## Background
Makers of top-hinged (awning) windows need a hand-cranked operator that opens and shuts tall sashes from indoors. It is screwed to the sill and works on the sash's bottom rail. The sashes are at least 1.5 m tall, and their rail rises as it swings out.

The sash has brackets for a 6.35 mm round rod, 991 mm long, which is supplied with the operator. One bracket covers the rod's middle 100 mm, and one covers the last 48 mm at each end. One end bracket is open, and the rod must not work out through it.

## Goals
- Push the bottom rail out at least 300 mm. The whole travel takes at most 6 turns of the crank. Clockwise shuts.
- Draw the sash onto its seal with 100 N, spread evenly over its width, for at most 60 N of hand force on a 75 mm crank.
- Hold the sash wherever it is left, without a latch.
- Last 10,000 cycles without servicing, with rain and damp on the weather side.
- Works cost below 9 dollars a set, rod included.

## Constraints
- Volume: 50,000 sets a year.
- Sill drilling, for #8 flat-head wood screws: one pair 104 mm apart; a second pair 94 mm apart, 25.5 mm nearer the room; a fifth screw on the centre line, 18 mm outside the first pair.
- Footprint on the sill: at most 130 mm wide and 75 mm deep.
- Timber trim covers all but the front 30 mm of the footprint and leaves 27 mm clear above the sill.
- The crank axis rises 30 to 45° toward the user.
- Existing handles must fit: 11/32 in (8.7 mm) spline, 15 teeth, module 0.5, with a neck behind it for the set screw.
- With the sash shut, everything outside lies along the sill.
- Mass with rod: at most 1.2 kg.

**Design reasoning**

## What the last few millimetres of shutting demand

The hardest moment is drawing the sash onto its seal. An even pull means two points, with 50 N at each. When shut, each point is 344 mm along the sill from its pivot, so each arm needs 50 N × 0.344 m = 17.2 N·m.

The second load comes from the rise of the rail. At 307 mm of opening, a 1.5 m sash lifts it by about 307² / (2 × 1500) = 31 mm. Something must give by that much.

## Two arms, and where their ends run

Two arms swing from pivots 57 mm apart. Each ends in a shoe that slides on the rod. They lie along the sill when shut and come together as they open.

The shoe rivet sits 345 mm along the arm and 26 mm to the side of its pivot. Swinging from 1.2° to 75° moves it outward by 307 mm. The rivets travel from 373 mm to 93 mm either side of the centre. The shoes then stay between 63 and 379 mm, clear of the brackets, which cover the rod up to 50 mm and from 447.5 mm.

The swing cannot start at 0°. The fifth screw needs a tab on the body, and the rod would strike it. At 1.2° the rod clears it by 3 mm.

| Choice | Taken | Rejected | Why it loses |
|---|---|---|---|
| Pull on the sash | two arms, 50 N each | one arm, 100 N | 34 N·m on one hub doubles the tooth load, and the far corner of the sash is not pulled |
| Holding | one-start worm | two-start worm | at a 13° lead angle the thread slips below a friction of about 0.21; greased steel has about 0.1 |
| Crank slope | the worm itself slopes at 40° | level worm and bevel pair | two more gears and their bearings, against the cost target |
| Arm gears | teeth blanked on the arms | separate sectors, riveted on | four more operations or pieces a set; thicker teeth would be stronger |
| Reduction | 24:1, 4.9 turns | 30:1 | 6.1 turns, over the limit |

## One worm between two hubs

The worm passes between the hubs and drives both, so the arms turn equally and oppositely. Opposite sides of a one-start thread are half a pitch apart. The right arm therefore has eight teeth and the left seven, about the same middle angle. A left-hand thread makes clockwise shut.

The thread has a 4.5 mm lead, is 14.5 mm across and has a 10 mm root. Its lead angle is atan(4.5 / (π × 12.25)) = 6.7°.

Teeth on a flat arm must meet a thread that slopes at 40°, so each flank is bevelled at 41°. The bevels ignore the 6.7° that the lead adds to this slope on the right and takes from it on the left, so contact starts on an edge and has to bed in.

At a mean tooth radius of 22.1 mm, 17.2 N·m gives 0.78 kN along the sill's depth. That is 0.78 / cos 40° = 1.02 kN along the worm for each arm, and 2.04 kN for both. With hub friction I allow 2.4 kN.

A bigger wheel would ease the teeth, but the hubs already pass the front screw posts by only 0.7 mm. Twenty-eight teeth would still meet the limit on turns, but would cut the pitch from 5.9 to 5.0 mm.

## Catching the thrust

Shutting drives the worm toward the room. Its collar bears on a PTFE-lined washer over π/4 × (14.5² − 10.2²) = 83 mm², at about 29 MPa. A bush behind the washer passes the force to the boss through an M20 × 1 thread. The crank drags the bush both ways, so the boss's rim is spun over it and pressed into four notches in its edge. The bush is separate because the 14.5 mm worm must enter through the boss. Opening thrust goes into a cast pillar from the shoulder above the worm's foot, about 4 mm from the axis. On the foot's tip it would rub under 2 mm from the axis, and with the thread's 25° flanks the worm would need a friction above 4.5 / (2π) / (6.1 / cos 25° + 1.8) = 0.08 to hold. The shoulder brings this down to 4.5 / (2π) / (6.1 / cos 25° + 4) = 0.07.

The sloping teeth also tilt the hubs. Each hub therefore runs between a cast ring above its rim and a plastic ring below.

## Letting the sash rise

The arms are 3 mm thick and bend upward with the sash. For a plain strip with 329 mm of free length, 31 mm of lift takes about 20 N and causes about 270 MPa; the rib near the arm's root adds somewhat to both. A 4 mm arm would need 2.4 times the force. The shoe's bore fits the rod closely sideways, with 0.2 mm of play, but has 1.5 mm upright, so that it can tilt.

## Materials and processes at 50,000 a year

| Piece | Material | Process and what it asks |
|---|---|---|
| Housing | zinc | die casting, painted: 2 mm walls, draft, arm slots open downward; worm bores machined in one set-up so that they align, and the bush's seat tapped |
| Arms | steel C45 | blanked with their teeth, flanks bevelled, hardened, painted: rounded corners |
| Worm with spline | 16MnCr5 | cold-headed, thread cut, spline hobbed, case-hardened, zinc plated: run-outs beside thread and spline |
| Bush | zinc | die cast with its notches, then threaded seat and bore turned together |
| Bottom plate | S355, 1.5 mm | stamped, zinc plated: raised pads with 45° walls |
| Pivot washers | acetal | moulded: even 2 mm walls |
| Shoes | PA6 | moulded: bore drafted from both ends |
| Shoe rivets | C10C | cold-headed, painted |
| Rod | S355 | cut from drawn wire, plated |
| Rod collar | C10C | cold-formed ring, crimped on |
| Thrust washer | lined steel | bought, 10 × 18 × 1.5 mm |

Zinc suits the housing because its posts and rim can be spun at assembly, which saves screws. It is heavy: a solid block 118 × 57 × 24 mm would weigh about 1.1 kg, so the body is a thin shell. Structural steel would be cheaper for the arms, but the tooth roots would yield.

## Putting it together

1. Rivet a shoe to each arm, free to swivel.
2. Turn the housing over, grease it, and lower both arms onto their posts. Add the pivot washers.
3. Lay on the bottom plate, spin the post ends over it and upset the central lug.
4. Hold both arms on their stops and screw the worm in through the boss, as into a nut. This times the arms.
5. Add the thrust washer, screw the bush in up to its shoulder, spin the rim over and press it into the notches.
6. Crank through the whole travel. Pack the rod loose, with its collar on; the fitter threads it through the shoes.

## Check against the brief

| Target | Verdict |
|---|---|
| Opening at least 300 mm | not shown: 307 mm between the arms' stops leaves 7 mm for the sash's early contact with its frame and for its settling back, out of about 11 mm of lost motion; to be measured in a window |
| At most 6 turns; clockwise shuts | met, 4.9 turns; left-hand thread |
| 100 N on the seal for 60 N at the crank | not shown: at a friction of 0.10, 2.04 kN × (6.1 × 0.23 + 6.2 × 0.10) mm = 4.1 N·m, or 55 N, without the hubs' friction. I estimate peaks of 60 N, and 81 N at 0.15; the 2.4 kN allowed with hub friction would ask 65 N. That friction is to be worked out, and the grease is to be tested |
| Holds anywhere | to be tested; I estimate that it needs a friction above 0.07 |
| 10,000 cycles, no servicing | to be tested |
| Rain and damp | to be tested; there are no seals, and paint wears off the teeth under the grease |
| Cost below 9 dollars | not costed, which has to be done before release; blanked teeth, a one-piece worm and spun joints serve it, while the bush's thread adds to it |
| Sill drilling | met: pairs 104 and 94 mm apart, 25.5 mm between them, and the fifth screw 18 mm outside the first pair |
| Footprint 130 × 75 mm | met, 118 × 68 mm on the sill; higher up, the boss overhangs the front by 14 mm |
| 27 mm under the trim | met, 24 mm |
| Crank axis 30 to 45° | met, 40° |
| Handle spline and neck | met: 8.7 mm, 15 teeth, module 0.5; the neck is 6.4 mm across and 6 mm long |
| Rod fits its brackets and stays in | fit met, 6.35 × 991 mm; the collar stands 0.5 mm inside the open bracket, and the grip of its crimp is to be tested |
| Lies along the sill when shut | met, within 1.2° |
| At most 1.2 kg | met, 1.00 kg |

The crank force and the holding pull against each other. A freer worm would ask less of the hand but let the sash creep, so I keep the holding and save on the arms instead. At 381 mm they would open the sash by 341 mm, but the crank would take 55 × 381 / 345 = 61 N, with peaks of 66 N. At 345 mm only 7 mm of opening are to spare. The opening has to be measured in a window, where the sash meets its frame just before the arms reach their stop, and settles back through some of the lost motion once the crank is let go. If it falls short, the arms must grow, and the crank force grows with them. At a friction of 0.10 the peaks leave nothing over; at 0.08, where the worm should still hold, they fall to 60 × (6.1 × 0.21 + 6.2 × 0.08) / (6.1 × 0.23 + 6.2 × 0.10) = 53 N. A friction of 0.15 would still ask 81 N, so a grease that stays above 0.07 for life, and far enough below 0.10 to leave room for the hubs' friction, has to be found by test. If there is none, the wheel must grow, with its hubs cut back to pass the screw posts.

Other weak spots:

- **Tooth roots.** One tooth of each arm carries the whole load. I estimate 1040 MPa at the right arm's root, in steel that yields at about 1200. If one arm is stuck and the crank is forced, the root yields locally. A stuck sash must not be forced repeatedly. No user can be relied on for that, so this stays open: the teeth must become thicker, on riveted sectors if need be, and their fatigue over 10,000 cycles has to be worked out.
- **Bush thread.** Zinc creeps under steady load, and the brief allows no latch to take the seal's pressure off the crank. A spun rim alone would carry the thrust on a lip 1.5 mm thick, at 2400 / (π × 20 × 1.5) = 25 MPa in shear. Some 10 mm of thread, half of it metal, brings this down to 2400 / (π × 19 × 10 × 0.5) = 8 MPa. Its creep with the sash left shut has to be tested.
- **Lost motion.** I expect about 11 mm at a shoe, from the play of teeth, pivots and worm together.
- **Arm bending.** The repeated upward flexing belongs in the life test.

design.py (build123d, millimetres) builds the pieces and their assembly, and ends with product, the parts list, where each made piece names the folder of its shop programs. Its other words: bodies: what moves as one, the first standing still; joins: how the copies of a body hold; joints: a tree, each at 0 in the pose drawn; loose: taken away before the rest moves; stops: copies that meet at the end of a range; couples: gears, screws, belts and cables; order: each copy with the way it comes from, and how far; show: about six seconds of the product at work; stands: false if it is held, hung or bolted down; mounted: what a wall, door or bench holds; set: formed after fitting; part_of: the larger machine; yearly: how many are made in a year; spec: the ratings, loads, sizes and flows of such a product; lead: screwed in along its way.

FILE: design.py
"""Long-arm awning window operator: a sloping worm with its crank spline, two toothed arms with shoes, and the rod."""
from math import acos, cos, degrees, hypot, radians, sin, sqrt, tan

from build123d import *


SIDES = {"Left": -1, "Right": 1}

# Worm and the teeth of the arms
LEAD, FLANK, WORM_D, WORM_ROOT_D, THREAD_LAND = 4.5, 25, 14.5, 10, 0.8  # one start, left hand; stub teeth
TEETH, TOOTH_COUNT = 24, {-1: 7, 1: 8}  # of a whole wheel, and on each arm: the two sides of a worm lie half a pitch apart
TOOTH_W = {-1: (4.7, 2.1), 1: (4.4, 2.2)}  # at root and tip; the lead adds to the worm's slope on the right, and takes from it on the left
TOOTH_ROUND, TIP_CLEARANCE = 0.7, 0.25
BEVEL_ANGLE, BEVEL_OVER = 82, 1  # the vee that slants each flank to the worm's slope, and how far its point passes the arm's middle, which rounds the root
CRANK_RISE, PIVOT_X, PIVOT_Y = 40, 28.5, -4.5
TEETH_ROOT_R, TEETH_TIP_R = PIVOT_X - WORM_D / 2 - TIP_CLEARANCE, PIVOT_X - WORM_ROOT_D / 2 - TIP_CLEARANCE
GROOVE_TIP = LEAD - THREAD_LAND - (WORM_D - WORM_ROOT_D) * tan(radians(FLANK))

# The worm's shaft and bearings; lengths count from the mesh, up the slope toward the room
BOSS_END, BUSH_FACE_D, JOURNAL, JOURNAL_TO = 49, 18, 10, 52.5
SPLINE_D, SPLINE_AT, SPLINE_L, SPLINE_TIP_D, SPLINE_NOSE = 8.7, 63.5, 7, 3.5, 5  # the 11/32 in spline of operator handles
SPLINE_MODULE, SPLINE_TEETH, SPLINE_PRESSURE, SPLINE_SHIFT = 0.5, 15, 20, 0.2  # tooth form
NECK_D, NECK_L, NECK_R = 6.4, 6, 1  # takes the handle's set screw
THREAD_HALF, THREAD_CHAMFER, WAIST_D, COLLAR_FROM, COLLAR_TO = 4, 1, 8.6, 17, 26
FOOT, FOOT_TIP, JOURNAL_PLAY, END_PLAY, CHAMFER = 6.2, -9, 0.2, 0.2, 0.3  # the tip hangs free; the shoulder above it takes the thrust of opening
POCKET_MOUTH, POCKET_FLOOR, PASSAGE_D, RECESS_D, RECESS_FROM, SEAT_D, SEAT_FROM = -5, -9.5, 14.8, 18.4, 25, 20, 36  # the seat's M20 x 1 thread is drawn plain
THRUST_WASHER = (10.2, 18, 1.5)  # PTFE-lined steel, its lining toward the collar; takes the thrust of shutting
BUSH_PLAY, BUSH_PILOT_D, LIP_T = 0.1, 18, 0.5
BUSH_NOTCHES, BUSH_NOTCH_D, BUSH_NOTCH_L = 4, 1.5, 1  # the bush is driven in by them, and the rim pressed into them locks it
SHAFT_TIP, BUSH_FROM = SPLINE_AT + SPLINE_L, COLLAR_TO + END_PLAY + THRUST_WASHER[2]
LIP_FROM = BOSS_END - LIP_T - (SEAT_D - BUSH_FACE_D) / 2

# Bottom plate and the pivot washers on it
PLATE_T, PLATE_W, PLATE_FRONT, PLATE_REAR, PLATE_CORNER = 1.5, 84, -28.5, 22, 5
TONGUE_W, TONGUE_REAR, WINDOW_W, WINDOW_L, WINDOW_Y = 13, 32, 11, 20, -2
PAD_D, PAD_H, PAD_HOLE, TAB_HOLE = 16, 3, 9.7, 5
LUG_D, LUG_PLAY, LUG_POST_D, LUG_AT = 4.5, 0.3, 5, (0, 14)  # the housing's lug takes the pull of the pivots from the plate
RING_W, WASHER_PLAY, WASHER_DRAFT = 2, 0.4, 1  # the slanted teeth would tilt a hub, so it lies between two rings at its rim

# Arms, drawn along the sill, with the pivot at the origin
ARM_L, ARM_W, ARM_OFFSET = 345, 16, 26
ARM_T, ARM_Z, HUB_R, HUB_BLEND, HUB_HOLE, TEETH_MIDDLE, NOTCH_R = 3, 8, 17.5, 10, 12.2, 142.5, 5
KNEE_ANGLE, KNEE_OFFSET, KNEE_R = 34, 13, 20
RIB_FROM, RIB_L, RIB_W = 25, 55, 6  # the rib's flat top
RIB_H, BEVEL_DEPTH = 1.5, ARM_T / 2 + BEVEL_OVER
POSE = 55.5  # degrees from the sill
SHUT, OPEN = 1.2, 75  # shut, a rod in the shoes lies 3 clear of the housing's tab

# Housing: plan sizes at the floor
WALL, EDGE_R, ROOT_R = 2, 1, 0.4
DRAFT, PIN_DRAFT, SHUT_OFF = 1.5, 1, 3
DECK_W, DECK_H, DECK_REAR, DECK_CORNER = 115, 24, 26, 18  # height
TAB_W, TAB_REAR, TAB_CORNER = 19, 33, 3
STRIP_W, STRIP_FRONT, STEP_Y = 118, -31, -9.5
STRIP_H, CROWN_R, CROWN_EDGE_R = 27.5, 55, 2.5  # height
BOSS_D, BOSS_TAPER, BOSS_BLEND, RIM_R, STEP_COVE = 23.5, 1.5, 6, 1.5, 1.5
RIM_STOCK, ARCH_D = 0.25, 17.4
SWELL_W, SWELL_FRONT, SWELL_CORNER = 21, -35, 5  # the front wall swells under the boss, so that the die can core it
SCREW_HOLE, SCREW_SINK_D, SCREW_SINK_ANGLE, SCREW_POST_D = 4.5, 8.6, 82, 7.2  # for #8 flat-head wood screws
SIDE_SCREW, FRONT_SCREW, TAB_SCREW = (52, 9), (47, -16.5), (0, 27)
MARK_AT, MARK_D, MARK_LINE, MARK_DOT, MARK_DEPTH = (28, 0), 10, 1.5, 3, 0.6
PIVOT_PLAY, PIVOT_END_PLAY, PIVOT_SHOULDER_D, PIVOT_CORE_D = 0.2, 0.2, 15, 6.2
SPIGOT_D, SPUN_D, SPUN_H = 9.3, 12.5, 1.2
PILLAR_D, PILLAR_Y, FLUTE_W, SPINE_W = 9.5, 1.2, 3.6, 3  # holds the worm's foot; a flute cores it
STOP_FROM, STOP_TO, SHUT_STOP_X, SLOT_H = 21, 24, 54.5, 13.5
SHOULDER_Z = ARM_Z + ARM_T + PIVOT_END_PLAY

# Rod, shoes and their rivets
ROD_D, ROD_COLLAR_D, ROD_COLLAR_T, ROD_COLLAR_ROUND, ROD_CHAMFER = 6.35, 10, 3, 1.2, 0.5  # 1/4 in rod
ROD_L, ROD_COLLAR_AT = 991, 50  # the collar stands beyond the reach of a shut arm's shoe
ROD_LIES_AT, ROD_SKEW = (-207, 216), 4  # where its collar lies
SHOE_L, SHOE_T, SHOE_EDGE, SHOE_CORNER, SHOE_WALL = 35, 3, 6.5, 4, 2
SHOE_HOLES, SHOE_HOLE_D, BARREL_Y = 24, 5.6, 10
BORE_W, BORE_H, SHOE_DRAFT = ROD_D + 0.2, ROD_D + 1.5, 1  # oblong bore
SHOE_POSE = {"Left": 17, "Right": 14}
HEAD_D, HEAD_H = 8, 1.8
SHOULDER_D, SHOULDER_L, RIVET_D, TIP_HOLE, UPSET_D, UPSET_H = 5.3, SHOE_T + 0.4, 4, 4.2, 6.2, 1.6
BARREL_Z = BORE_H / 2 + SHOE_WALL

SCREWS = [TAB_SCREW, *[(side * x, y) for x, y in (SIDE_SCREW, FRONT_SCREW) for side in SIDES.values()]]
PIVOTS = [(side * PIVOT_X, PIVOT_Y) for side in SIDES.values()]
CRANK = Plane(Pos(0, PIVOT_Y, ARM_Z + ARM_T / 2) * Rot(90 - CRANK_RISE, 0, 0))
STANDING = (Align.CENTER, Align.CENTER, Align.MIN)


def slope(angle):
    return tan(radians(angle))


def polar(radius, angle):
    return radius * cos(radians(angle)), radius * sin(radians(angle))


def revolved(*points):
    """A solid of revolution about z, from its (radius, z) outline."""
    with BuildPart() as solid:
        with BuildSketch(Plane.XZ):
            Polygon(*points, align=None)
        revolve(axis=Axis.Z)
    return solid.part


def on_crank(*points):
    """A solid of revolution about the crank's axis."""
    return CRANK.location * Rot(0, 0, 90) * revolved(*points)


# ---------------------------------------------------------------- housing

def drafted_box(width, front, rear, height, draft, corner=0):
    """A block on the centre line that narrows upward."""
    with BuildPart() as block:
        with BuildSketch() as plan:
            with Locations((0, (front + rear) / 2)):
                Rectangle(width, rear - front)
            if corner:
                fillet(plan.vertices(), corner)
        extrude(amount=height, taper=draft)
    return block.part


def deck(inset):
    with BuildPart() as body:
        with BuildSketch() as plan:
            with Locations((0, STEP_Y - 3 * WALL)):
                Rectangle(DECK_W - 2 * inset, DECK_REAR - inset - STEP_Y + 3 * WALL, align=(Align.CENTER, Align.MIN))
            fillet(plan.vertices().group_by(Axis.Y)[-1], DECK_CORNER - inset)
        extrude(amount=DECK_H - inset, taper=DRAFT)
        add(drafted_box(TAB_W - 2 * inset, 0, TAB_REAR - inset, DECK_H - inset, DRAFT, max(TAB_CORNER - inset, 2)))
        fillet([e for e in body.edges().group_by(Axis.Z)[-1] if e.center().Y > STEP_Y], EDGE_R)
    return body.part


def strip(inset):
    """The raised front, whose top curves down toward the room."""
    with BuildPart() as body:
        add(drafted_box(STRIP_W - 2 * inset, STRIP_FRONT + inset, STEP_Y - inset, STRIP_H + 1, DRAFT))
        with Locations((0, STEP_Y, STRIP_H - CROWN_R)):
            Cylinder(CROWN_R - inset, STRIP_W + 2, rotation=(0, 90, 0), mode=Mode.INTERSECT)
        fillet([e for e in body.edges() if e.center().Z > 1 and e.center().Y < STEP_Y - 2 * WALL], CROWN_EDGE_R - inset * 0.6)
    return body.part


def swell(inset, height):
    return drafted_box(SWELL_W - 2 * inset, SWELL_FRONT + inset, STRIP_FRONT + 2 * SWELL_CORNER, height, DRAFT, SWELL_CORNER - inset)


def boss(spun):
    """Round and slightly tapered, and cut off level with the back of the strip. Its rim is cast square, and rounds as it is spun."""
    end = BOSS_END if spun else BOSS_END + RIM_STOCK
    radius = lambda along: BOSS_D / 2 + (BOSS_END - along) * slope(BOSS_TAPER)
    with BuildPart() as body:
        add(on_crank((0, -WALL), (radius(-WALL), -WALL), (radius(end), end), (0, end)))
        if spun:
            fillet(body.faces().sort_by(Axis(CRANK.origin, CRANK.z_dir))[-1].edges(), RIM_R)
        add(drafted_box(STRIP_W, 2 * STRIP_FRONT, STEP_Y, 2 * BOSS_END, DRAFT), mode=Mode.INTERSECT)
    return body.part


SINK_DEPTH = (SCREW_SINK_D - SCREW_HOLE) / 2 / slope(SCREW_SINK_ANGLE / 2)


def sink_floor(y):
    """Height at which a countersink meets its hole. On the curved strip it lies flush at its low side."""
    crown = STRIP_H - CROWN_R + sqrt(CROWN_R**2 - (y - STEP_Y - SCREW_SINK_D / 2) ** 2)
    return (DECK_H if y > STEP_Y else crown - ROOT_R) - SINK_DEPTH


def housing_outside(spun=True):
    with BuildPart() as body:
        add(strip(0))
        add(boss(spun))
        fillet([e for e in body.edges(Select.NEW) if e.center().Z > ARM_Z], BOSS_BLEND)
        fillet([e for e in body.faces().sort_by(Axis.Y)[-1].edges() if e.center().Z > 1], EDGE_R)
        add([deck(0), swell(0, STRIP_H)])
        with Locations((0, STEP_Y - DECK_H * slope(DRAFT), DECK_H - STEP_COVE)):  # the foot of the step is filled at 45 degrees
            add(drafted_box(DECK_W - WALL, -3 * STEP_COVE, 2 * STEP_COVE, 2.2 * STEP_COVE, 45))
        for x, y in SCREWS:
            rim = SINK_DEPTH + (ROOT_R if y > STEP_Y else 0)
            rim_r = SCREW_HOLE / 2 + rim * slope(SCREW_SINK_ANGLE / 2)
            with Locations((x, y, sink_floor(y))):
                add(revolved((0, 0), (SCREW_HOLE / 2, 0), (rim_r, rim), (rim_r + rim * slope(SHUT_OFF), 2 * rim), (0, 2 * rim)), mode=Mode.SUBTRACT)
        with Locations((*MARK_AT, DECK_H)):  # the ring and dimple on the deck
            add(revolved((MARK_D / 2 - MARK_LINE, 0), ((MARK_D - MARK_LINE) / 2, -MARK_DEPTH), (MARK_D / 2, 0)), mode=Mode.SUBTRACT)
            add(revolved((0, 0), (0, -MARK_DEPTH), (MARK_DOT / 2, 0)), mode=Mode.SUBTRACT)
    return body.part


def arm_slot():
    """Opens the rear wall from below. The shut arms stop on its front edge."""
    arm_edge = PIVOT_Y + ARM_OFFSET - ARM_W / 2 + (SHUT_STOP_X - PIVOT_X) * slope(SHUT)
    return drafted_box(DECK_W + 10, arm_edge - (ARM_Z + ARM_T) * slope(SHUT_OFF), TAB_REAR + 5, SLOT_H, SHUT_OFF)


def arch():
    """The hollow under the boss, whose sides open downward."""
    x, y = polar(ARCH_D / 2, DRAFT / cos(radians(CRANK_RISE)))
    foot = x + BOSS_END * y / x
    with BuildPart() as hollow:
        with BuildSketch(CRANK):
            with BuildLine():
                ThreePointArc((x, y), (0, ARCH_D / 2), (-x, y))
                Polyline((-x, y), (-foot, y - BOSS_END), (foot, y - BOSS_END), (x, y))
            make_face()
        extrude(amount=BOSS_END)
        add(drafted_box(STRIP_W, STRIP_FRONT + WALL, STEP_Y - WALL, BOSS_END, DRAFT) + swell(WALL, BOSS_END), mode=Mode.INTERSECT)
    return hollow.part


def post(diameter, bottom):
    """Hangs from the roof, and has this diameter at its lower end."""
    return revolved((0, bottom), (diameter / 2, bottom), (diameter / 2 + (STRIP_H - bottom) * slope(DRAFT), STRIP_H), (0, STRIP_H))


def pivot_post(spun):
    """Its hollow end is spun over the bottom plate."""
    # Spinning also swells the end into its hole; it is drawn as cast there
    seat, radius = PLATE_T + PAD_H, (HUB_HOLE - PIVOT_PLAY) / 2
    cast_end = PAD_H - SPUN_H * (SPUN_D**2 - PIVOT_CORE_D**2) / (SPIGOT_D**2 - PIVOT_CORE_D**2)
    spigot = lambda z: (SPIGOT_D / 2 - (PAD_H - z) * slope(PIN_DRAFT), z)
    end = [spigot(PAD_H), (SPUN_D / 2, PAD_H), (SPUN_D / 2, PAD_H - SPUN_H)] if spun else [spigot(cast_end)]
    return revolved((0, end[-1][1]), (0, SHOULDER_Z), (radius, SHOULDER_Z), (radius - (SHOULDER_Z - seat) * slope(PIN_DRAFT), seat), spigot(seat), *end)


def lug(spun):
    """It is cast long and thin, and upset until it fills its hole in the plate."""
    cast = LUG_D - LUG_PLAY
    radius, end = (LUG_D / 2, PLATE_T * (1 - (cast / LUG_D) ** 2)) if spun else (cast / 2, 0)
    return revolved((0, end), (radius, end), (radius, PLATE_T), (0, PLATE_T))


def open_stop(y):
    """A point of the flat face on which the open right arm's knee lands."""
    lean = KNEE_ANGLE + OPEN - 90
    return PIVOT_X - (KNEE_OFFSET + (ARM_Z + ARM_T - PLATE_T) * slope(PIN_DRAFT)) / cos(radians(lean)) - (y - PIVOT_Y) * slope(lean), y


def worm_bore(spun):
    """The pocket of the worm's foot, the passage of its thread, the thrust washer's recess and the bush's seat, all in line."""
    # Machined, as the die has no sloping slide
    steps = [(0, POCKET_FLOOR), (FOOT / 2, POCKET_FLOOR), (FOOT / 2, POCKET_MOUTH), (PASSAGE_D / 2, POCKET_MOUTH), (PASSAGE_D / 2, RECESS_FROM),
             (RECESS_D / 2, RECESS_FROM), (RECESS_D / 2, SEAT_FROM), (SEAT_D / 2, SEAT_FROM)]
    lip = [(SEAT_D / 2, LIP_FROM), (BUSH_FACE_D / 2, BOSS_END - LIP_T), (BUSH_FACE_D / 2, BOSS_END + 1)] if spun else [(SEAT_D / 2, BOSS_END + 1)]
    return on_crank(*steps, *lip, (0, BOSS_END + 1))


def housing_room(spun=True):
    """All that is hollow from below."""
    with BuildPart() as room:
        add([deck(WALL), strip(WALL), arch()])
        with BuildSketch():  # screw posts; those at the sides run into the wall
            for side in SIDES.values():
                SlotCenterPoint((side * DECK_W / 2, SIDE_SCREW[1]), (side * SIDE_SCREW[0], SIDE_SCREW[1]), SCREW_POST_D)
                with Locations((side * FRONT_SCREW[0], FRONT_SCREW[1])):
                    Circle(SCREW_POST_D / 2)
        extrude(amount=STRIP_H, taper=-DRAFT, mode=Mode.SUBTRACT)
        add(arm_slot())
        for at, diameter, bottom in [((0, PILLAR_Y), PILLAR_D, 0), (LUG_AT, LUG_POST_D, PLATE_T), (TAB_SCREW, SCREW_POST_D, PLATE_T),
                                     *[(at, PIVOT_SHOULDER_D, SHOULDER_Z) for at in PIVOTS]]:
            with Locations(at):
                add(post(diameter, bottom), mode=Mode.SUBTRACT)
        with BuildSketch(Plane.XY.offset(PLATE_T)):  # the spine ties the pillar to the stop of the open arms
            half = [(SPINE_W / 2, PILLAR_Y), (SPINE_W / 2, STOP_FROM), open_stop(STOP_FROM), open_stop(STOP_TO), (WALL, STOP_TO + WALL)]
            Polygon(*half, *[(-x, y) for x, y in reversed(half)], align=None)
        extrude(amount=STRIP_H, taper=-PIN_DRAFT, mode=Mode.SUBTRACT)
        with Locations(*PIVOTS):
            add(pivot_post(spun), mode=Mode.SUBTRACT)
            lean = (STRIP_H - SHOULDER_Z) * slope(PIN_DRAFT)  # the ring over each hub
            add(revolved((HUB_R - RING_W, SHOULDER_Z), (HUB_R, SHOULDER_Z), (HUB_R + lean, STRIP_H), (HUB_R - RING_W - lean, STRIP_H)), mode=Mode.SUBTRACT)
        with BuildSketch(Plane.XY.offset(SLOT_H + 1)):  # above the arms, ribs tie the pivots to their rings, and these to the front screw posts
            for side in SIDES.values():
                screw, pivot = Vector(side * FRONT_SCREW[0], FRONT_SCREW[1]), Vector(side * PIVOT_X, PIVOT_Y)
                SlotCenterPoint(screw + (pivot - screw).normalized() * (SCREW_POST_D - WALL) / 2, screw, 2 * WALL)
                with Locations(pivot):
                    Rectangle(WALL, 2 * HUB_R - RING_W)
            with Locations((0, TAB_REAR)):  # the tab's post runs into the rear wall
                Rectangle(3 * WALL, 2 * (TAB_REAR - TAB_SCREW[1]))
        extrude(amount=STRIP_H, taper=-PIN_DRAFT, mode=Mode.SUBTRACT)
        add(drafted_box(FLUTE_W, PILLAR_Y - PILLAR_D, PILLAR_Y + FLUTE_W / 4, DECK_H - WALL, PIN_DRAFT, FLUTE_W / 3))
        with Locations(LUG_AT):
            add(lug(spun), mode=Mode.SUBTRACT)
        with Locations(*PIVOTS):
            Cone(PIVOT_CORE_D / 2, PIVOT_CORE_D / 2 - (DECK_H - WALL) * slope(DRAFT), DECK_H - WALL, align=STANDING)
        for x, y in SCREWS:
            with Locations((x, y)):
                Cone(SCREW_HOLE / 2 + sink_floor(y) * slope(PIN_DRAFT), SCREW_HOLE / 2, sink_floor(y), align=STANDING)
    return room.part


def make_housing(spun=True):
    with BuildPart() as housing:
        add(housing_outside(spun))
        add(housing_room(spun), mode=Mode.SUBTRACT)
        add(worm_bore(spun), mode=Mode.SUBTRACT)
        if spun:  # the rim fills the bush's notches
            with BuildSketch(CRANK.offset(BOSS_END)):
                with PolarLocations(BUSH_FACE_D / 2, BUSH_NOTCHES):
                    Circle(BUSH_NOTCH_D / 2)
            extrude(amount=-BUSH_NOTCH_L)
    return housing.part


def plate_outline():
    with BuildSketch() as plan:
        with Locations((0, (PLATE_FRONT + PLATE_REAR) / 2)):
            RectangleRounded(PLATE_W, PLATE_REAR - PLATE_FRONT, PLATE_CORNER)
        Rectangle(TONGUE_W, TONGUE_REAR, align=(Align.CENTER, Align.MIN))  # a tongue under the tab's post
        fillet([v for v in plan.vertices() if abs(v.X) < TONGUE_W], PLATE_T)
        with Locations(*PIVOTS):  # ears under the pivot washers
            Circle(HUB_R)
        fillet([v for v in plan.vertices() if abs(hypot(abs(v.X) - PIVOT_X, v.Y - PIVOT_Y) - HUB_R) < 0.01 and abs(v.Y - PIVOT_Y) > 1], PLATE_T)
    return plan.face()


def make_bottom_plate():
    with BuildPart() as plate:
        extrude(plate_outline(), PLATE_T, dir=(0, 0, 1))
        for z, mode in ((PLATE_T, Mode.ADD), (0, Mode.SUBTRACT)):
            with Locations(*[(x, y, z) for x, y in PIVOTS]):
                Cone(PAD_D / 2 + PAD_H, PAD_D / 2, PAD_H, align=STANDING, mode=mode)
        with BuildSketch():  # clears the worm and the pillar
            with Locations((0, WINDOW_Y)):
                SlotOverall(WINDOW_L, WINDOW_W, rotation=90)
        extrude(amount=PLATE_T, mode=Mode.SUBTRACT)
        with Locations(*PIVOTS):
            Hole(PAD_HOLE / 2)
        with Locations(LUG_AT):
            Hole(LUG_D / 2)
        with Locations(TAB_SCREW):
            Hole(TAB_HOLE / 2)
    return plate.part

def make_pivot_washer():
    """Lies on the plate round its pad, and carries the arm's hub at its rim."""
    height, bore = ARM_Z - PLATE_T, PAD_D / 2 + PAD_H + WASHER_PLAY / 2
    lean = lambda z: z * slope(WASHER_DRAFT)
    return revolved((bore, 0), (HUB_R, 0), (HUB_R - lean(height), height), (HUB_R - RING_W, height),
                    (HUB_R - RING_W - lean(height - RING_W), RING_W), (bore + lean(RING_W), RING_W))


# ---------------------------------------------------------------- arms

def tooth_flank(side):
    """Root and tip of a tooth that points along +x, on its -y side."""
    root, tip = TOOTH_W[side]
    return Vector(sqrt(TEETH_ROOT_R**2 - root**2 / 4), -root / 2), Vector(TEETH_TIP_R, -tip / 2)


def bevel_line(side):
    """Where the point of the vee runs along this flank, from beyond the tip to the root."""
    root, tip = tooth_flank(side)
    up = (tip - root).normalized()
    return [at + up.rotate(Axis.Z, -90) * BEVEL_OVER * slope(BEVEL_ANGLE / 2) for at in (tip + up * ARM_T, root + up * TOOTH_ROUND / 2)]


def tooth_angles(side):
    return [TEETH_MIDDLE + (k - (TOOTH_COUNT[side] - 1) / 2) * 360 / TEETH for k in range(TOOTH_COUNT[side])]

def arm_outline(side):
    """As for the right arm, with the teeth of that side; the left arm is its mirror image."""
    inner, outer = ARM_OFFSET + ARM_W / 2, ARM_OFFSET - ARM_W / 2
    foot = Vector(polar(KNEE_OFFSET, KNEE_ANGLE + 90))
    knee = Vector(foot.X + (inner - foot.Y) / slope(KNEE_ANGLE), inner)
    notch = foot + (knee - foot).normalized() * sqrt(TEETH_ROOT_R**2 - KNEE_OFFSET**2)
    tooth = [*tooth_flank(side), *[Vector(at.X, -at.Y) for at in reversed(tooth_flank(side))]]
    teeth = [at.rotate(Axis.Z, angle) for angle in tooth_angles(side) for at in tooth]
    back = teeth[-1].normalized().rotate(Axis.Z, degrees(acos(HUB_R / TEETH_ROOT_R))) * HUB_R
    blend = Vector(sqrt((HUB_R + HUB_BLEND) ** 2 - (outer - HUB_BLEND) ** 2), outer - HUB_BLEND)
    with BuildSketch() as plan:
        with BuildLine():
            Polyline((ARM_L, inner), knee, notch, *teeth, back)
            ThreePointArc(back, (0, -HUB_R), blend.normalized() * HUB_R)
            RadiusArc(blend.normalized() * HUB_R, (blend.X, outer), HUB_BLEND)
            Line((blend.X, outer), (ARM_L, outer))
            ThreePointArc((ARM_L, outer), (ARM_L + ARM_W / 2, ARM_OFFSET), (ARM_L, inner))
        make_face()
        for corners, radius in (([knee], KNEE_R), ([notch], NOTCH_R), (teeth, TOOTH_ROUND)):
            fillet([plan.vertices().sort_by_distance(at)[0] for at in corners], radius)
    return plan.face()


def bevel(side):
    """The vee along one flank of a tooth, from below."""
    start, end = bevel_line(side)
    with BuildPart() as vee:
        with BuildSketch():
            SlotCenterPoint((start + end) / 2, start, 2 * BEVEL_DEPTH * slope(BEVEL_ANGLE / 2))
        extrude(amount=BEVEL_DEPTH - BEVEL_OVER / 2, taper=BEVEL_ANGLE / 2)
    return vee.part


def make_arm(side):
    under = bevel(side)
    with BuildPart() as arm:
        extrude(arm_outline(side), ARM_T, dir=(0, 0, 1))
        with Locations(*[Rot(0, 0, angle) for angle in tooth_angles(side)]):  # each tooth leans with the worm's thread
            add(under, mode=Mode.SUBTRACT)
            add(Pos(0, 0, ARM_T) * Rot(180, 0, 0) * under, mode=Mode.SUBTRACT)
        for z, mode in ((ARM_T, Mode.ADD), (0, Mode.SUBTRACT)):  # the pressed rib
            with BuildSketch(Plane.XY.offset(z)):
                with Locations((RIB_FROM + RIB_L / 2, ARM_OFFSET)):
                    SlotOverall(RIB_L + 2 * RIB_H, RIB_W + 2 * RIB_H)
            extrude(amount=RIB_H, taper=45, mode=mode)
        Hole(HUB_HOLE / 2)
        with Locations((ARM_L, ARM_OFFSET)):
            Hole(TIP_HOLE / 2)
        if side < 0:
            mirror(about=Plane.YZ, mode=Mode.REPLACE)
    return arm.part


def make_left_arm():
    return make_arm(SIDES["Left"])


def make_right_arm():
    return make_arm(SIDES["Right"])


# ---------------------------------------------------------------- worm and bush

FOOT_D, JOURNAL_D, FOOT_TO = FOOT - JOURNAL_PLAY, JOURNAL - JOURNAL_PLAY, -THREAD_HALF - THREAD_CHAMFER
WAIST_FROM = THREAD_HALF + (WORM_D - WAIST_D) / 2  # the thread's end falls at 45 degrees
WORM_BARREL = [(0, FOOT_TIP), (FOOT_D / 2 - CHAMFER, FOOT_TIP), (FOOT_D / 2, FOOT_TIP + CHAMFER), (FOOT_D / 2, FOOT_TO),
               (WORM_D / 2 - THREAD_CHAMFER, FOOT_TO), (WORM_D / 2, -THREAD_HALF), (WORM_D / 2, COLLAR_TO)]
WORM_STEM = [(JOURNAL_D / 2, COLLAR_TO), (JOURNAL_D / 2, JOURNAL_TO - (JOURNAL_D - SPLINE_D) / 2), (SPLINE_D / 2, JOURNAL_TO),
             (SPLINE_D / 2, SHAFT_TIP - SPLINE_NOSE), (SPLINE_TIP_D / 2, SHAFT_TIP), (0, SHAFT_TIP)]


def spline_gap():
    """An involute gap that lies on +x."""
    pitch_r = SPLINE_MODULE * SPLINE_TEETH / 2
    base_r, root_r = pitch_r * cos(radians(SPLINE_PRESSURE)), pitch_r + (SPLINE_SHIFT - 1.25) * SPLINE_MODULE
    roll = lambda r: degrees(tan(acos(base_r / r)) - acos(base_r / r))
    half = lambda r: 90 / SPLINE_TEETH - degrees(SPLINE_SHIFT * SPLINE_MODULE * slope(SPLINE_PRESSURE) / pitch_r) + roll(r) - roll(pitch_r)
    radii = [base_r + (SPLINE_D / 2 + 0.1 - base_r) * k / 5 for k in range(6)]
    flank = [polar(r, half(r)) for r in radii]
    root = polar(root_r, 0.6 * half(base_r))
    with BuildSketch() as gap:
        with BuildLine():
            Polyline((root[0], 0), root, flank[0])
            Spline(*flank)
            Line(flank[-1], (radii[-1], 0))
            mirror(about=Plane.XZ)
        make_face()
    return gap.face()


def make_worm():
    root, outside, neck_from = WORM_ROOT_D / 2, WORM_D / 2 + CHAMFER, SPLINE_AT - NECK_L
    with BuildSketch(Plane.XZ) as section:
        mouth = GROOVE_TIP / 2 + (outside - root) * slope(FLANK)
        Polygon((root, -GROOVE_TIP / 2), (outside, -mouth), (outside, mouth), (root, GROOVE_TIP / 2), align=None)
    groove = sweep(section.sketch, Helix(LEAD, LEAD, root, lefthand=True), is_frenet=True)
    with BuildPart() as worm:
        add(revolved(*WORM_BARREL, *WORM_STEM))
        add(revolved((outside, THREAD_HALF - CHAMFER), (WAIST_D / 2, WAIST_FROM), (WAIST_D / 2, COLLAR_FROM), (outside, COLLAR_FROM)), mode=Mode.SUBTRACT)
        add(revolved((outside, neck_from), (NECK_D / 2, neck_from), (NECK_D / 2, SPLINE_AT), (outside, SPLINE_AT)), mode=Mode.SUBTRACT)
        fillet([e for e in worm.edges().filter_by(GeomType.CIRCLE) if round(2 * e.radius, 2) in (NECK_D, WAIST_D)], NECK_R)
        for turn in range(-2, 2):
            with Locations((0, 0, turn * LEAD)):
                add(groove, mode=Mode.SUBTRACT)
        with BuildSketch(Plane.XY.offset(SHAFT_TIP)):
            with PolarLocations(0, SPLINE_TEETH, 180 / SPLINE_TEETH):
                add(spline_gap())
        extrude(amount=-SPLINE_L - NECK_R, mode=Mode.SUBTRACT)
    return worm.part


def make_bush():
    """Bears the worm's journal and its thrust washer. It screws in up to a shoulder, and the boss's rim is spun over its chamfer and into its notches."""
    radius, pilot_end = (SEAT_D - BUSH_PLAY) / 2, BUSH_PILOT_D / 2 - (SEAT_FROM - BUSH_FROM) * slope(PIN_DRAFT)
    nose = (BUSH_FACE_D / 2 - LIP_T * slope(SHUT_OFF), BOSS_END)
    with BuildPart() as bush:
        add(revolved((0, BUSH_FROM), (pilot_end, BUSH_FROM), (BUSH_PILOT_D / 2, SEAT_FROM), (radius, SEAT_FROM), (radius, LIP_FROM + BUSH_PLAY / 2),
                     (BUSH_FACE_D / 2, BOSS_END - LIP_T), nose, (0, BOSS_END)))
        Hole(JOURNAL / 2, BOSS_END)
        with BuildSketch(Plane.XY.offset(BOSS_END)):
            with PolarLocations(BUSH_FACE_D / 2, BUSH_NOTCHES):
                Circle(BUSH_NOTCH_D / 2)
        extrude(amount=-BUSH_NOTCH_L, mode=Mode.SUBTRACT)
    return bush.part


# ---------------------------------------------------------------- shoes and rod

def shoe_bore(way):
    """Half of the oblong bore, widening from the middle toward one end."""
    with BuildPart() as bore:
        with BuildSketch(Plane.YZ):
            with Locations((BARREL_Y, BARREL_Z)):
                SlotOverall(BORE_H, BORE_W, rotation=90)
        extrude(amount=way * SHOE_L / 2, taper=-SHOE_DRAFT / 2)
    return bore.part


def make_shoe():
    radius = BORE_W / 2 + SHOE_WALL
    with BuildPart() as shoe:
        with BuildSketch(Plane.YZ) as barrel:
            near, far, lean = BARREL_Y - radius, BARREL_Y + radius, BARREL_Z * slope(SHOE_DRAFT)
            Polygon((near - lean, 0), (far - lean, 0), (far, BARREL_Z), (far - lean, 2 * BARREL_Z), (near + lean, 2 * BARREL_Z), align=None)
            fillet([v for v in barrel.vertices() if abs(v.Y - BARREL_Z) > 1 and (v.Y > 1 or v.X > BARREL_Y)], radius - 0.2)
        extrude(amount=SHOE_L / 2, both=True)
        with BuildSketch() as flange:
            with Locations((0, -SHOE_EDGE)):
                Rectangle(SHOE_L, SHOE_EDGE + near + 1, align=(Align.CENTER, Align.MIN))
            fillet(flange.vertices().group_by(Axis.Y)[0], SHOE_CORNER)
        extrude(amount=SHOE_T)
        fillet([e for e in shoe.edges().filter_by(Axis.X) if abs(e.center().Z - SHOE_T) < 0.01 and e.center().Y > 0], 0.5)
        with GridLocations(SHOE_HOLES, 0, 2, 1):
            Hole(SHOE_HOLE_D / 2)
        add([shoe_bore(1), shoe_bore(-1)], mode=Mode.SUBTRACT)
    return shoe.part


def make_shoe_rivet(upset=True):
    """z = 0 is the shoulder, which seats on the arm."""
    # Upsetting also swells the tail into the arm's hole; it is drawn as headed there
    end = -ARM_T - UPSET_H * (1 if upset else (UPSET_D / RIVET_D) ** 2)
    tail = [(UPSET_D / 2, end), (UPSET_D / 2, -ARM_T), (RIVET_D / 2, -ARM_T)] if upset else [(RIVET_D / 2, end)]
    with BuildPart() as rivet:
        with BuildSketch(Plane.XZ):
            with BuildLine():
                rim, crown = (HEAD_D / 2, SHOULDER_L + HEAD_H / 3), (0, SHOULDER_L + HEAD_H)
                Polyline(crown, (0, end), *tail, (RIVET_D / 2, 0), (SHOULDER_D / 2, 0), (SHOULDER_D / 2, SHOULDER_L), (HEAD_D / 2, SHOULDER_L), rim)
                TangentArc(crown, rim, tangent=(1, 0))
            make_face()
        revolve(axis=Axis.Z)
    return rivet.part


def make_rod():
    with BuildPart() as rod:
        Cylinder(ROD_D / 2, ROD_L, align=STANDING)
        chamfer(rod.edges().filter_by(GeomType.CIRCLE), ROD_CHAMFER)
    return rod.part


def make_rod_collar():
    # A crimped ring, as the rod is too long for the header to upset a collar on it
    with BuildPart() as collar:
        Cylinder(ROD_COLLAR_D / 2, ROD_COLLAR_T)
        fillet(collar.edges().filter_by(GeomType.CIRCLE), ROD_COLLAR_ROUND)
        Hole(ROD_D / 2)
    return collar.part


# ---------------------------------------------------------------- bought parts

def make_washer(bore, outside, thickness):
    with BuildPart() as washer:
        Cylinder(outside / 2, thickness, align=STANDING)
        Hole(bore / 2)
    return washer.part


# ---------------------------------------------------------------- assembly

ARM_AT = {name: Pos(side * PIVOT_X, PIVOT_Y, ARM_Z) * Rot(0, 0, side * POSE) for name, side in SIDES.items()}
TIP_AT = {name: Pos((ARM_AT[name] * Pos(side * ARM_L, ARM_OFFSET, ARM_T)).position) for name, side in SIDES.items()}
WORM_AT = CRANK.location * Rot(0, 0, TEETH * (POSE + tooth_angles(1)[0] - 180))  # brings a groove to the right arm's tooth
COLLAR_LIES = Pos(*ROD_LIES_AT, ARM_Z + ARM_T + ROD_D / 2) * Rot(0, 0, ROD_SKEW) * Rot(0, 90, 0)

if __name__ == "__main__":
    shoe, shoe_rivet, pivot_washer = make_shoe(), make_shoe_rivet(), make_pivot_washer()
    assembly = Compound(children=[
        Location() * make_housing(),  # Housing-1
        Location() * make_bottom_plate(),  # Bottom plate-1
        ARM_AT["Left"] * make_left_arm(),  # Left arm-1
        ARM_AT["Right"] * make_right_arm(),  # Right arm-1
        *[Pos(x, y, PLATE_T) * pivot_washer for x, y in PIVOTS],  # Pivot washer
        *[TIP_AT[name] * Rot(0, 0, SHOE_POSE[name]) * Pos(-side * SHOE_HOLES / 2, 0, 0) * shoe for name, side in SIDES.items()],  # Shoe
        *[TIP_AT[name] * shoe_rivet for name in SIDES],  # Shoe rivet
        WORM_AT * make_worm(),  # Worm-1
        CRANK.offset(COLLAR_TO + END_PLAY).location * make_washer(*THRUST_WASHER),  # Thrust washer-1
        CRANK.location * make_bush(),  # Bush-1
        COLLAR_LIES * Pos(0, 0, -ROD_COLLAR_AT) * make_rod(),  # Guide rod-1
        COLLAR_LIES * make_rod_collar(),  # Rod collar-1
    ])

STONE, DARK_STONE = "#847f63 paint", "#55543f"
PULL, CRANK_TORQUE = 50, 4.5  # N at each shoe; N m from 60 N on a 75 mm handle
SWING = [SHUT - POSE, OPEN - POSE]
TURNS = [TEETH * angle for angle in SWING]
BELOW, ABOVE, SASH, OUT = [0, 0, -1], [0, 0, 1], [0, 1, 0], list(CRANK.z_dir)

product = {
    "name": "Long-arm awning window operator",
    "yearly": 50000,
    "part_of": "awning window",
    "stands": False,
    "mounted": ["Housing-1"],
    "pieces": {
        "Housing": {"folder": "housing", "material": "zinc", "finish": STONE, "set": True},
        "Bottom plate": {"folder": "bottom_plate", "material": "structural steel S355", "finish": "zinc steel"},
        "Left arm": {"folder": "left_arm", "material": "steel C45", "finish": STONE},
        "Right arm": {"folder": "right_arm", "material": "steel C45", "finish": STONE},
        "Worm": {"folder": "worm", "material": "case-hardening steel 16MnCr5", "finish": "blackened steel"},  # zinc plate, passivated black
        "Bush": {"folder": "bush", "material": "zinc", "finish": "zinc"},
        "Pivot washer": {"folder": "pivot_washer", "material": "acetal (POM)", "finish": "white plastic"},
        "Shoe": {"folder": "shoe", "material": "PA6", "finish": f"{DARK_STONE} plastic"},
        "Shoe rivet": {"folder": "shoe_rivet", "material": "cold-heading steel C10C", "finish": f"{DARK_STONE} paint", "set": True},
        "Guide rod": {"folder": "rod", "material": "structural steel S355", "finish": "zinc steel"},
        "Rod collar": {"folder": "rod_collar", "material": "cold-heading steel C10C", "finish": "zinc steel"},
        "Thrust washer": {"bought": "composite thrust washer 10 x 18 x 1.5, tinned steel lined with bronze and PTFE", "material": "steel", "finish": "steel", "grams": 2},
    },
    "bodies": {
        "frame": ["Housing-1", "Bottom plate-1", "Bush-1"],
        "crank": ["Worm-1"],
        "left arm": ["Left arm-1", "Shoe rivet-1"],
        "right arm": ["Right arm-1", "Shoe rivet-2"],
        "left shoe": ["Shoe-1"],
        "right shoe": ["Shoe-2"],
        "rod": ["Guide rod-1", "Rod collar-1"],
    },
    "joins": [
        ["Housing-1", "Bottom plate-1", "stake"],
        ["Housing-1", "Bush-1", "stake"],
        ["Rod collar-1", "Guide rod-1", "crimp"],
        ["Shoe rivet-1", "Left arm-1", "stake"],
        ["Shoe rivet-2", "Right arm-1", "stake"],
    ],
    "joints": [
        {"name": "rod", "type": "slide", "on": "frame", "moves": "rod", "at": list(COLLAR_LIES.position), "axis": ABOVE, "range": [0, 60], "loose": True},
        {"name": "crank", "type": "hinge", "on": "frame", "moves": "crank", "at": list(CRANK.offset(BOSS_END).origin), "axis": OUT, "range": TURNS},
        *[{"name": f"{name.lower()} arm", "type": "hinge", "on": "frame", "moves": f"{name.lower()} arm", "at": list(ARM_AT[name].position),
           "axis": [0, 0, side], "range": SWING} for name, side in SIDES.items()],
        *[{"name": f"{name.lower()} shoe", "type": "hinge", "on": f"{name.lower()} arm", "moves": f"{name.lower()} shoe", "at": list(TIP_AT[name].position),
           "axis": ABOVE} for name in SIDES],
    ],
    "couples": [{"follows": f"{name.lower()} arm", "drive": "crank", "ratio": 1 / TEETH, "between": [f"{name} arm-1", "Worm-1"]} for name in SIDES],
    # These stops are the bare operator's. In a window the sash meets its frame just before the arms are shut
    "stops": [{"joint": f"{name.lower()} arm", "at": angle, "between": [f"{name} arm-1", "Housing-1"]} for name in SIDES for angle in SWING],
    "order": [
        *[{"group": f"{name.lower()} arm set", "steps": [
            {"put": [f"{name} arm-1"]},
            {"put": [f"Shoe-{k}"], "from": ABOVE, "travel": 10},
            {"put": [f"Shoe rivet-{k}"], "from": ABOVE, "travel": 25},
        ]} for k, name in enumerate(SIDES, 1)],
        {"group": "rod set", "steps": [
            {"put": ["Guide rod-1"]},
            {"put": ["Rod collar-1"], "from": [*polar(-1, ROD_SKEW), 0], "travel": ROD_COLLAR_AT + 10},
        ]},
        {"put": ["Housing-1"]},
        # Teeth, posts, rings, pocket and journal get a waterproof molybdenum grease as they go in; it is not listed as a piece
        *[{"put": [f"@{name.lower()} arm set"], "from": BELOW, "travel": 25} for name in SIDES],
        {"put": ["Pivot washer-1", "Pivot washer-2"], "from": BELOW, "travel": 10},
        {"put": ["Bottom plate-1"], "from": BELOW, "travel": 10},
        # With both arms held on their stops, the worm screws in between their teeth as into a nut, and so times them
        {"put": ["Worm-1"], "from": OUT, "travel": 65, "lead": -LEAD, "at": list(CRANK.origin)},
        {"put": ["Thrust washer-1"], "from": OUT, "travel": 45},
        {"put": ["Bush-1"], "from": OUT, "travel": 45},  # screwed in; its thread is drawn plain
        {"put": ["@rod set"], "from": ABOVE, "travel": 40},
    ],
    "spec": {
        "grams": 1003,
        "mates": [["Housing-1", f"holes {2 * x}"] for x, _ in (SIDE_SCREW, FRONT_SCREW)],
        "work": [{"drive": "crank", "by": "hand", "out": f"{name.lower()} arm", "travel": OPEN - SHUT, "newtons": PULL * ARM_L} for name in SIDES],
        "loads": [*[{"on": f"Shoe-{k}", "newtons": PULL, "way": SASH} for k in (1, 2)], {"joint": "crank", "newton_metres": CRANK_TORQUE}],
    },
    "show": [
        {"move": {"rod": 60}, "seconds": 0.6},
        {"move": {"crank": TURNS[0], "left shoe": SWING[0] - SHOE_POSE["Left"], "right shoe": -SWING[0] - SHOE_POSE["Right"]}, "seconds": 2.2},
        {"move": {"crank": TURNS[1], "left shoe": SWING[1] - SHOE_POSE["Left"], "right shoe": -SWING[1] - SHOE_POSE["Right"]}, "seconds": 2.6},
        {"move": {"crank": 0, "left shoe": 0, "right shoe": 0}, "seconds": 0.8},
    ],
}
